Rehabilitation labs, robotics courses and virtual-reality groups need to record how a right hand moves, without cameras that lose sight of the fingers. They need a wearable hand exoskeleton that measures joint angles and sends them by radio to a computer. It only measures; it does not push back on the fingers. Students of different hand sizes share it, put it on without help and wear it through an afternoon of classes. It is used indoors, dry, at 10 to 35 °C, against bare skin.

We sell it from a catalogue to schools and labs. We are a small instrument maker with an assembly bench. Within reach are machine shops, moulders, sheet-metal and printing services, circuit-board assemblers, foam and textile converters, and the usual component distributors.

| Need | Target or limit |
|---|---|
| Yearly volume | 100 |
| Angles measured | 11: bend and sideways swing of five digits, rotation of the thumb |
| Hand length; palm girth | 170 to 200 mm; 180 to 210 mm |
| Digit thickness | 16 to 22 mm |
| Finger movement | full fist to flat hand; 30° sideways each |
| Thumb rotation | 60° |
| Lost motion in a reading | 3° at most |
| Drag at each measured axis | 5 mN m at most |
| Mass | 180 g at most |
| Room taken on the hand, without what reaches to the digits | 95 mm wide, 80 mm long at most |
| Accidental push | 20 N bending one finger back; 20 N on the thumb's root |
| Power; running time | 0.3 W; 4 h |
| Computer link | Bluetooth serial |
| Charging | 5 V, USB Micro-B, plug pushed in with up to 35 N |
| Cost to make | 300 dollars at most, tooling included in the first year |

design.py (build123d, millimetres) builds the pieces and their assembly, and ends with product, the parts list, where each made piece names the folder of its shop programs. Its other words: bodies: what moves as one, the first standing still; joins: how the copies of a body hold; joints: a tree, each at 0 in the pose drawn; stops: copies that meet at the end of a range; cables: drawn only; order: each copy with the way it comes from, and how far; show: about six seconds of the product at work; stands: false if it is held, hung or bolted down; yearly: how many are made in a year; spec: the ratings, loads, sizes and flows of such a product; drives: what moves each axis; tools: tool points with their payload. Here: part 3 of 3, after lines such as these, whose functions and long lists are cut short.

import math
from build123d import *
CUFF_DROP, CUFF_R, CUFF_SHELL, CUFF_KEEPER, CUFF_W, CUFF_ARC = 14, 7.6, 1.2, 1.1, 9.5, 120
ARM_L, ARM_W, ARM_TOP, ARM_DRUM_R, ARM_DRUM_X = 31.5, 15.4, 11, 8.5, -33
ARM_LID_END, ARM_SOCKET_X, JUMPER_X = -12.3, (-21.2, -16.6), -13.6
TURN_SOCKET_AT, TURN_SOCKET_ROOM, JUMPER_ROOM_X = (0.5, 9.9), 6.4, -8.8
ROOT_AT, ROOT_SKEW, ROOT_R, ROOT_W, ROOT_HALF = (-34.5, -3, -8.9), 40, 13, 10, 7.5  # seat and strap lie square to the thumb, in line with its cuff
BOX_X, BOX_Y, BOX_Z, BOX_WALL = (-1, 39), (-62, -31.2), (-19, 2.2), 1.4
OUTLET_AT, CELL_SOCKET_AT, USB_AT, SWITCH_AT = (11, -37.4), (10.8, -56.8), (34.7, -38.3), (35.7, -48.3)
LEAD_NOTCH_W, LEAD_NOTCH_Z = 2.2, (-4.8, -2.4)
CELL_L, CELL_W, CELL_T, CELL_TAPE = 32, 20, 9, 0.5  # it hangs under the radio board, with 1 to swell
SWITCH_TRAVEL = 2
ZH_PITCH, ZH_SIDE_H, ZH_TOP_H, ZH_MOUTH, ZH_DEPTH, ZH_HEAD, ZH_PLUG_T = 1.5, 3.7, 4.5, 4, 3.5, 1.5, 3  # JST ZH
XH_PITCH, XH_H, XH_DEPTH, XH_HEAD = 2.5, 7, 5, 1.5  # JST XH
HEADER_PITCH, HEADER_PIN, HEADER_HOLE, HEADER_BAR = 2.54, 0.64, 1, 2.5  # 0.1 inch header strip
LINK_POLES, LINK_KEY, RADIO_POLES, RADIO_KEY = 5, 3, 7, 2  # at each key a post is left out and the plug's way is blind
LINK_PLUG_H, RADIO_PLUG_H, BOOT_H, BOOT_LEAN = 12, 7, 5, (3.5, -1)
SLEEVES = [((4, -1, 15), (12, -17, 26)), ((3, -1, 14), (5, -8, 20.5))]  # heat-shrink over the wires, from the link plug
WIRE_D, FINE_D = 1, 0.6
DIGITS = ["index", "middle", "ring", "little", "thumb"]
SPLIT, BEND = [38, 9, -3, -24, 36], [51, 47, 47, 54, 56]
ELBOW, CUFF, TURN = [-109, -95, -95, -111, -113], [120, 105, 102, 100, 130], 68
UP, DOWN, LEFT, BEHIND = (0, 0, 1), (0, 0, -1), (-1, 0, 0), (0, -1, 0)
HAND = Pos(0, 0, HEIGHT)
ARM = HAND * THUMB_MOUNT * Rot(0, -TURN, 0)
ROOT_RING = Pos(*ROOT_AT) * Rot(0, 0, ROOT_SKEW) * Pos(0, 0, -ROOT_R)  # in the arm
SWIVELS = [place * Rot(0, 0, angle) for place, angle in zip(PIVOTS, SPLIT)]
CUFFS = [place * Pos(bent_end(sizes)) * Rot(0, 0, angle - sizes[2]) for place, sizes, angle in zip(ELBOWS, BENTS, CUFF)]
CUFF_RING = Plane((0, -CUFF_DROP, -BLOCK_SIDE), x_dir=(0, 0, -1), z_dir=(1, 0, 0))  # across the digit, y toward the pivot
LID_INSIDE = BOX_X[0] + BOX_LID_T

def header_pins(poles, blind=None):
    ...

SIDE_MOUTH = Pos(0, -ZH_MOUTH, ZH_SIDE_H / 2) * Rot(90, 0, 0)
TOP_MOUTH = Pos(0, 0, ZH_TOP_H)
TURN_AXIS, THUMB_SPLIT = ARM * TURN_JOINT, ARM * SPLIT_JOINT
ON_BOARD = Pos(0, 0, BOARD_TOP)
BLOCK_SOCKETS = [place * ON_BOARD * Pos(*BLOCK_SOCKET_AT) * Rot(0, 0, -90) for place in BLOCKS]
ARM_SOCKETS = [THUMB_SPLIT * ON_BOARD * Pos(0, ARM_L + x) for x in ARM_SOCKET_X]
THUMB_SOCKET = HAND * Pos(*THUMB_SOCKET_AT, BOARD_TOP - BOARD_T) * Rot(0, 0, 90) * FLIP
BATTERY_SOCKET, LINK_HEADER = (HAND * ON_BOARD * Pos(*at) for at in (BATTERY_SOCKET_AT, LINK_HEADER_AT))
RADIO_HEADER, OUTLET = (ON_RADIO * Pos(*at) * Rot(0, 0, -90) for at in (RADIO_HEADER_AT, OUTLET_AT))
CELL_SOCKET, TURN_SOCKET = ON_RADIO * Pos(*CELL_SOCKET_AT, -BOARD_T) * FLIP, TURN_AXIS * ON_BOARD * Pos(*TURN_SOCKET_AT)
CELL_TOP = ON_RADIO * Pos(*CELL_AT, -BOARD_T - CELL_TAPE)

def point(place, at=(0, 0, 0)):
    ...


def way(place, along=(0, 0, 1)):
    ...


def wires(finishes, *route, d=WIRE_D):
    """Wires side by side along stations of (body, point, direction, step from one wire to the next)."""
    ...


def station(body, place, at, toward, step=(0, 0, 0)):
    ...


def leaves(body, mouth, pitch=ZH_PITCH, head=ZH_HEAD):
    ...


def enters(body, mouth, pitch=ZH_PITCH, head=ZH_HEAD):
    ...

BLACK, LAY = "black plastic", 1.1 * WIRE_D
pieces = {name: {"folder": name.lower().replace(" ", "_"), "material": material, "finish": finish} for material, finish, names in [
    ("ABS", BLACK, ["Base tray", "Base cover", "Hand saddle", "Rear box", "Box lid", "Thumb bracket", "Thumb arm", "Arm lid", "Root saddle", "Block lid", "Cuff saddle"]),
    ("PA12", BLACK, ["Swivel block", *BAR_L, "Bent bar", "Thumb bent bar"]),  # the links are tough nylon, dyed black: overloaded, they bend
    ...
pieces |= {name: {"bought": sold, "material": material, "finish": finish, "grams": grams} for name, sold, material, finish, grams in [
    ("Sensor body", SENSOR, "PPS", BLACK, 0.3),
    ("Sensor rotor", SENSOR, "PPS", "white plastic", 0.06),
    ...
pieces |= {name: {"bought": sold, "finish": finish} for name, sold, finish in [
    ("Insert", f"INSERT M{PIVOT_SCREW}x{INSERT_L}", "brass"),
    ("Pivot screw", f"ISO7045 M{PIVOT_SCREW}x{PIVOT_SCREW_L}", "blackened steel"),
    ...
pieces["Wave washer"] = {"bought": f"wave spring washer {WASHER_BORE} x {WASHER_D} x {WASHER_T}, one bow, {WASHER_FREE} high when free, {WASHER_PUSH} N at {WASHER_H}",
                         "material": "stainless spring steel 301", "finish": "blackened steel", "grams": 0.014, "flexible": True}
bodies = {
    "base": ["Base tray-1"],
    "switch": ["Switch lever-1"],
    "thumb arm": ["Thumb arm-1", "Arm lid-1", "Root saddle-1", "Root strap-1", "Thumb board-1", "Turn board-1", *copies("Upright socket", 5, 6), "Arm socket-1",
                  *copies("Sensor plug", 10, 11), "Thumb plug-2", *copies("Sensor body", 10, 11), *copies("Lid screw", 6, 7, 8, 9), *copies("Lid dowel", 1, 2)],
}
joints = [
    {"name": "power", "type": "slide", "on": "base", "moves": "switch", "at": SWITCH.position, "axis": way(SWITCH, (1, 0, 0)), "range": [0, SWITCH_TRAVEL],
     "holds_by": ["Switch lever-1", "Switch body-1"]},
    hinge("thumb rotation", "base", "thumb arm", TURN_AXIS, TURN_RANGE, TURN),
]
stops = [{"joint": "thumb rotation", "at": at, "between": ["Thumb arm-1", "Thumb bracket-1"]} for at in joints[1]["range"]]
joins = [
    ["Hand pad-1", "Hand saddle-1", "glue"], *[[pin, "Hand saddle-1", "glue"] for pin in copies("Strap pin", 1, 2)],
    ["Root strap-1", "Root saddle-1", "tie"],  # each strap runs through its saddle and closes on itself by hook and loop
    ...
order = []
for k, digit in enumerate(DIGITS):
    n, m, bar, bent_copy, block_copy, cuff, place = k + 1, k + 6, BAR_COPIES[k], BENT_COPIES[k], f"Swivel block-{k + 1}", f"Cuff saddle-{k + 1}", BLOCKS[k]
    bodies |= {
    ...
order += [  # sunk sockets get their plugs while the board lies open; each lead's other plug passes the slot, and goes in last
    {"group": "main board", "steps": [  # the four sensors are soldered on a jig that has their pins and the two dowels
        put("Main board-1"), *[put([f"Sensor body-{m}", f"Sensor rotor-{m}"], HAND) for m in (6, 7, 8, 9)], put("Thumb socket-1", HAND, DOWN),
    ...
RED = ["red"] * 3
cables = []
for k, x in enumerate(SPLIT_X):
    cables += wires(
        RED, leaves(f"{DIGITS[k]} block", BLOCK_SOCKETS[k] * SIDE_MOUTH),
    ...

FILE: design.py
cables += wires(
    ["red"] * 5, leaves("base", THUMB_SOCKET * SIDE_MOUTH),
    station("base", HAND, (-42, -24, -15), (-0.5, -0.8, -0.55), (0.5 * LAY, 0.2 * LAY, -0.7 * LAY)),
    station("thumb arm", ARM, (0, 13, 2), (-0.7, -0.2, 0.7), (0.3 * LAY, -0.9 * LAY, 0)),
    station("thumb arm", ARM, (-11.5, 3, 12), (-1, -0.6, 0), (0.4 * LAY, -0.9 * LAY, 0)),
    enters("thumb arm", ARM_SOCKETS[1] * TOP_MOUTH))
cables += wires(
    RED, leaves("thumb arm", ARM_SOCKETS[0] * TOP_MOUTH),
    station("thumb arm", ARM, (-20.5, -3, 11.5), (0.1, -0.7, 0.7), (0, -0.7 * LAY, -0.7 * LAY)),
    station("thumb arm", ARM, (-23, -9, 17), (-1, -0.2, 0.2), (0, -0.5 * LAY, -0.8 * LAY)),
    station("thumb block", SWIVELS[4], (-2, 1, 4), (0.2, 1, -0.25), (0, 0, -LAY)),
    enters("thumb block", BLOCK_SOCKETS[4] * SIDE_MOUTH))
cables += wires(  # soldered to the thumb board on the bench; its slack lets the turn board be plugged in outside the arm
    RED, station("thumb arm", THUMB_SPLIT * ON_BOARD, (0, ARM_L + JUMPER_X, 0), UP, (ZH_PITCH, 0, 0)),
    station("thumb arm", ARM, (JUMPER_X, -1.4, 1.4), (0, -1, 0), (0, 0, -1.2)),
    station("thumb arm", ARM, (JUMPER_X + 1.9, -4, TURN_SOCKET_AT[0]), (1, 0, 0), (0, 0, -1.2)),
    enters("thumb arm", TURN_SOCKET * TOP_MOUTH, -ZH_PITCH), d=FINE_D)
cables += wires(
    ["red", "black"], leaves("base", BATTERY_SOCKET * Pos(0, 0, XH_H), XH_PITCH, XH_HEAD),
    station("base", HAND, (-9.5, -27, 4.5), (0.6, -0.8, 0), (0.8 * LAY, 0.6 * LAY, 0)),
    station("base", HAND, (-3, -28.6, 0.8), (0.7, -0.1, -0.7), (0.7 * LAY, 0, 0.7 * LAY)),
    station("base", HAND, (LID_INSIDE + LEAD_NOTCH_W / 2, BOX_Y[1] + 0.5, sum(LEAD_NOTCH_Z) / 2), (0.1, -1, -0.05), (0, 0, LAY)),
    enters("base", OUTLET * SIDE_MOUTH))

cables += wires(  # the cell's red plus reaches the socket's pin 1, black ground pin 2, and the thermistor's white pin 3
    ["white", "black", "red"], station("base", CELL_TOP, (-CELL_L / 2, -4, -CELL_T / 2), (-1, -0.6, 0), (0, 0, 1.3 * FINE_D)),
    station("base", HAND, (3.2, -52.5, -13.5), (0, -1, -0.3), (0, 0, 1.3 * FINE_D)),
    station("base", HAND, (7.5, CELL_SOCKET_AT[1], -15.9), (1, 0, 0), (0, 0, 1.3 * FINE_D)),
    enters("base", CELL_SOCKET * TOP_MOUTH, -ZH_PITCH), d=FINE_D)
for finish, sleeve, pole, shift, middle, toward in [
    ("black", 0, 0, 0.6, (4, -44, 15), (-1, 0.5, -0.7)), ("orange", 1, 4, 0.6, (3.5, -42, 12.5), (-0.6, -0.7, -0.3)),
    ("yellow", 1, 5, -0.6, (4.5, -44, 13), (-0.6, -0.7, -0.3)), ("red", 0, 6, -0.6, (7, -51.5, 14), (-1, -0.3, -0.7)),
]:
    root, tip = SLEEVES[sleeve]
    cables += wires([finish], station("base", LINK_HEADER * Pos(0, 0, HEADER_BAR), Vector(tip) - (shift, 0, 0), Vector(tip) - root), station("base", HAND, middle, toward),
                    enters("base", RADIO_HEADER * header_pins(RADIO_POLES)[pole], 0, HEADER_BAR + RADIO_PLUG_H))


def pose(digits, **angles):
    return {f"{digit} {joint}": angle for digit in digits for joint, angle in angles.items()}


def curl(digits, angles):
    return {f"{digit} {joint}": angle - now[DIGITS.index(digit)] for digit in digits for joint, angle, now in zip(("bend", "elbow", "cuff"), angles[digit], (BEND, ELBOW, CUFF))}


FINGERS = DIGITS[:4]
GRASP = {"index": (-40, -55, 42), "middle": (-61, -40, 28), "ring": (-73, -30, 11), "little": (-68, -49, 11), "thumb": (2, -85, 109)}  # bend, elbow, cuff
LIFT = {"index": (79, -120, 123), "middle": (69, -115, 128), "ring": (79, -117, 120), "little": (81, -129, 126)}
ROOT_PUSH = 20  # N: the thumb's root, leaning along the rotation axis
SENSED, SENSOR_DRAG = ["thumb rotation", *(f"{digit} {joint}" for digit in DIGITS for joint in ("split", "bend"))], 0.005  # N m
product = {
    "name": "Classic hand exoskeleton",
    "yearly": 100,
    "pieces": pieces,
    "bodies": bodies,
    "joins": joins,
    "joints": joints,
    "stops": stops,
    "cables": cables,
    "order": order,
    "show": [
        {"move": {"power": SWITCH_TRAVEL}, "seconds": 0.3},
        {"light": True, "seconds": 0.3},
        {"move": {"index split": -22, "middle split": -4, "ring split": -2, "little split": 8}, "seconds": 0.9},
        {"move": curl(FINGERS, GRASP), "seconds": 1.2},
        {"move": curl(FINGERS, LIFT), "seconds": 1.2},
        {"move": {"thumb rotation": 18, "thumb split": 24, **curl(["thumb"], GRASP), **pose(FINGERS, bend=0, elbow=0, cuff=0)}, "seconds": 1.2},
        {"move": {"thumb rotation": 0, **pose(["thumb"], bend=0, elbow=0, cuff=0), **pose(DIGITS, split=0)}, "seconds": 1.1},
    ],
    "stands": False,
    "tools": [{"on": f"Cuff saddle-{k}", "at": point(place, CUFF_RING.origin), "payload_kg": 0} for k, place in enumerate(CUFFS, 1)],  # it only measures
    "drives": [],  # the wearer moves every axis
    "spec": {"grams": 150, "volts": 3.7, "watts": 0.3, "run_hours": 4,
             "loads": [*[{"joint": joint, "newton_metres": SENSOR_DRAG} for joint in SENSED],
                       {"on": "Root saddle-1", "newtons": ROOT_PUSH, "way": way(TURN_AXIS), "at": point(ARM * ROOT_RING, (0, 0, ROOT_R - CUFF_SHELL))}]},
}
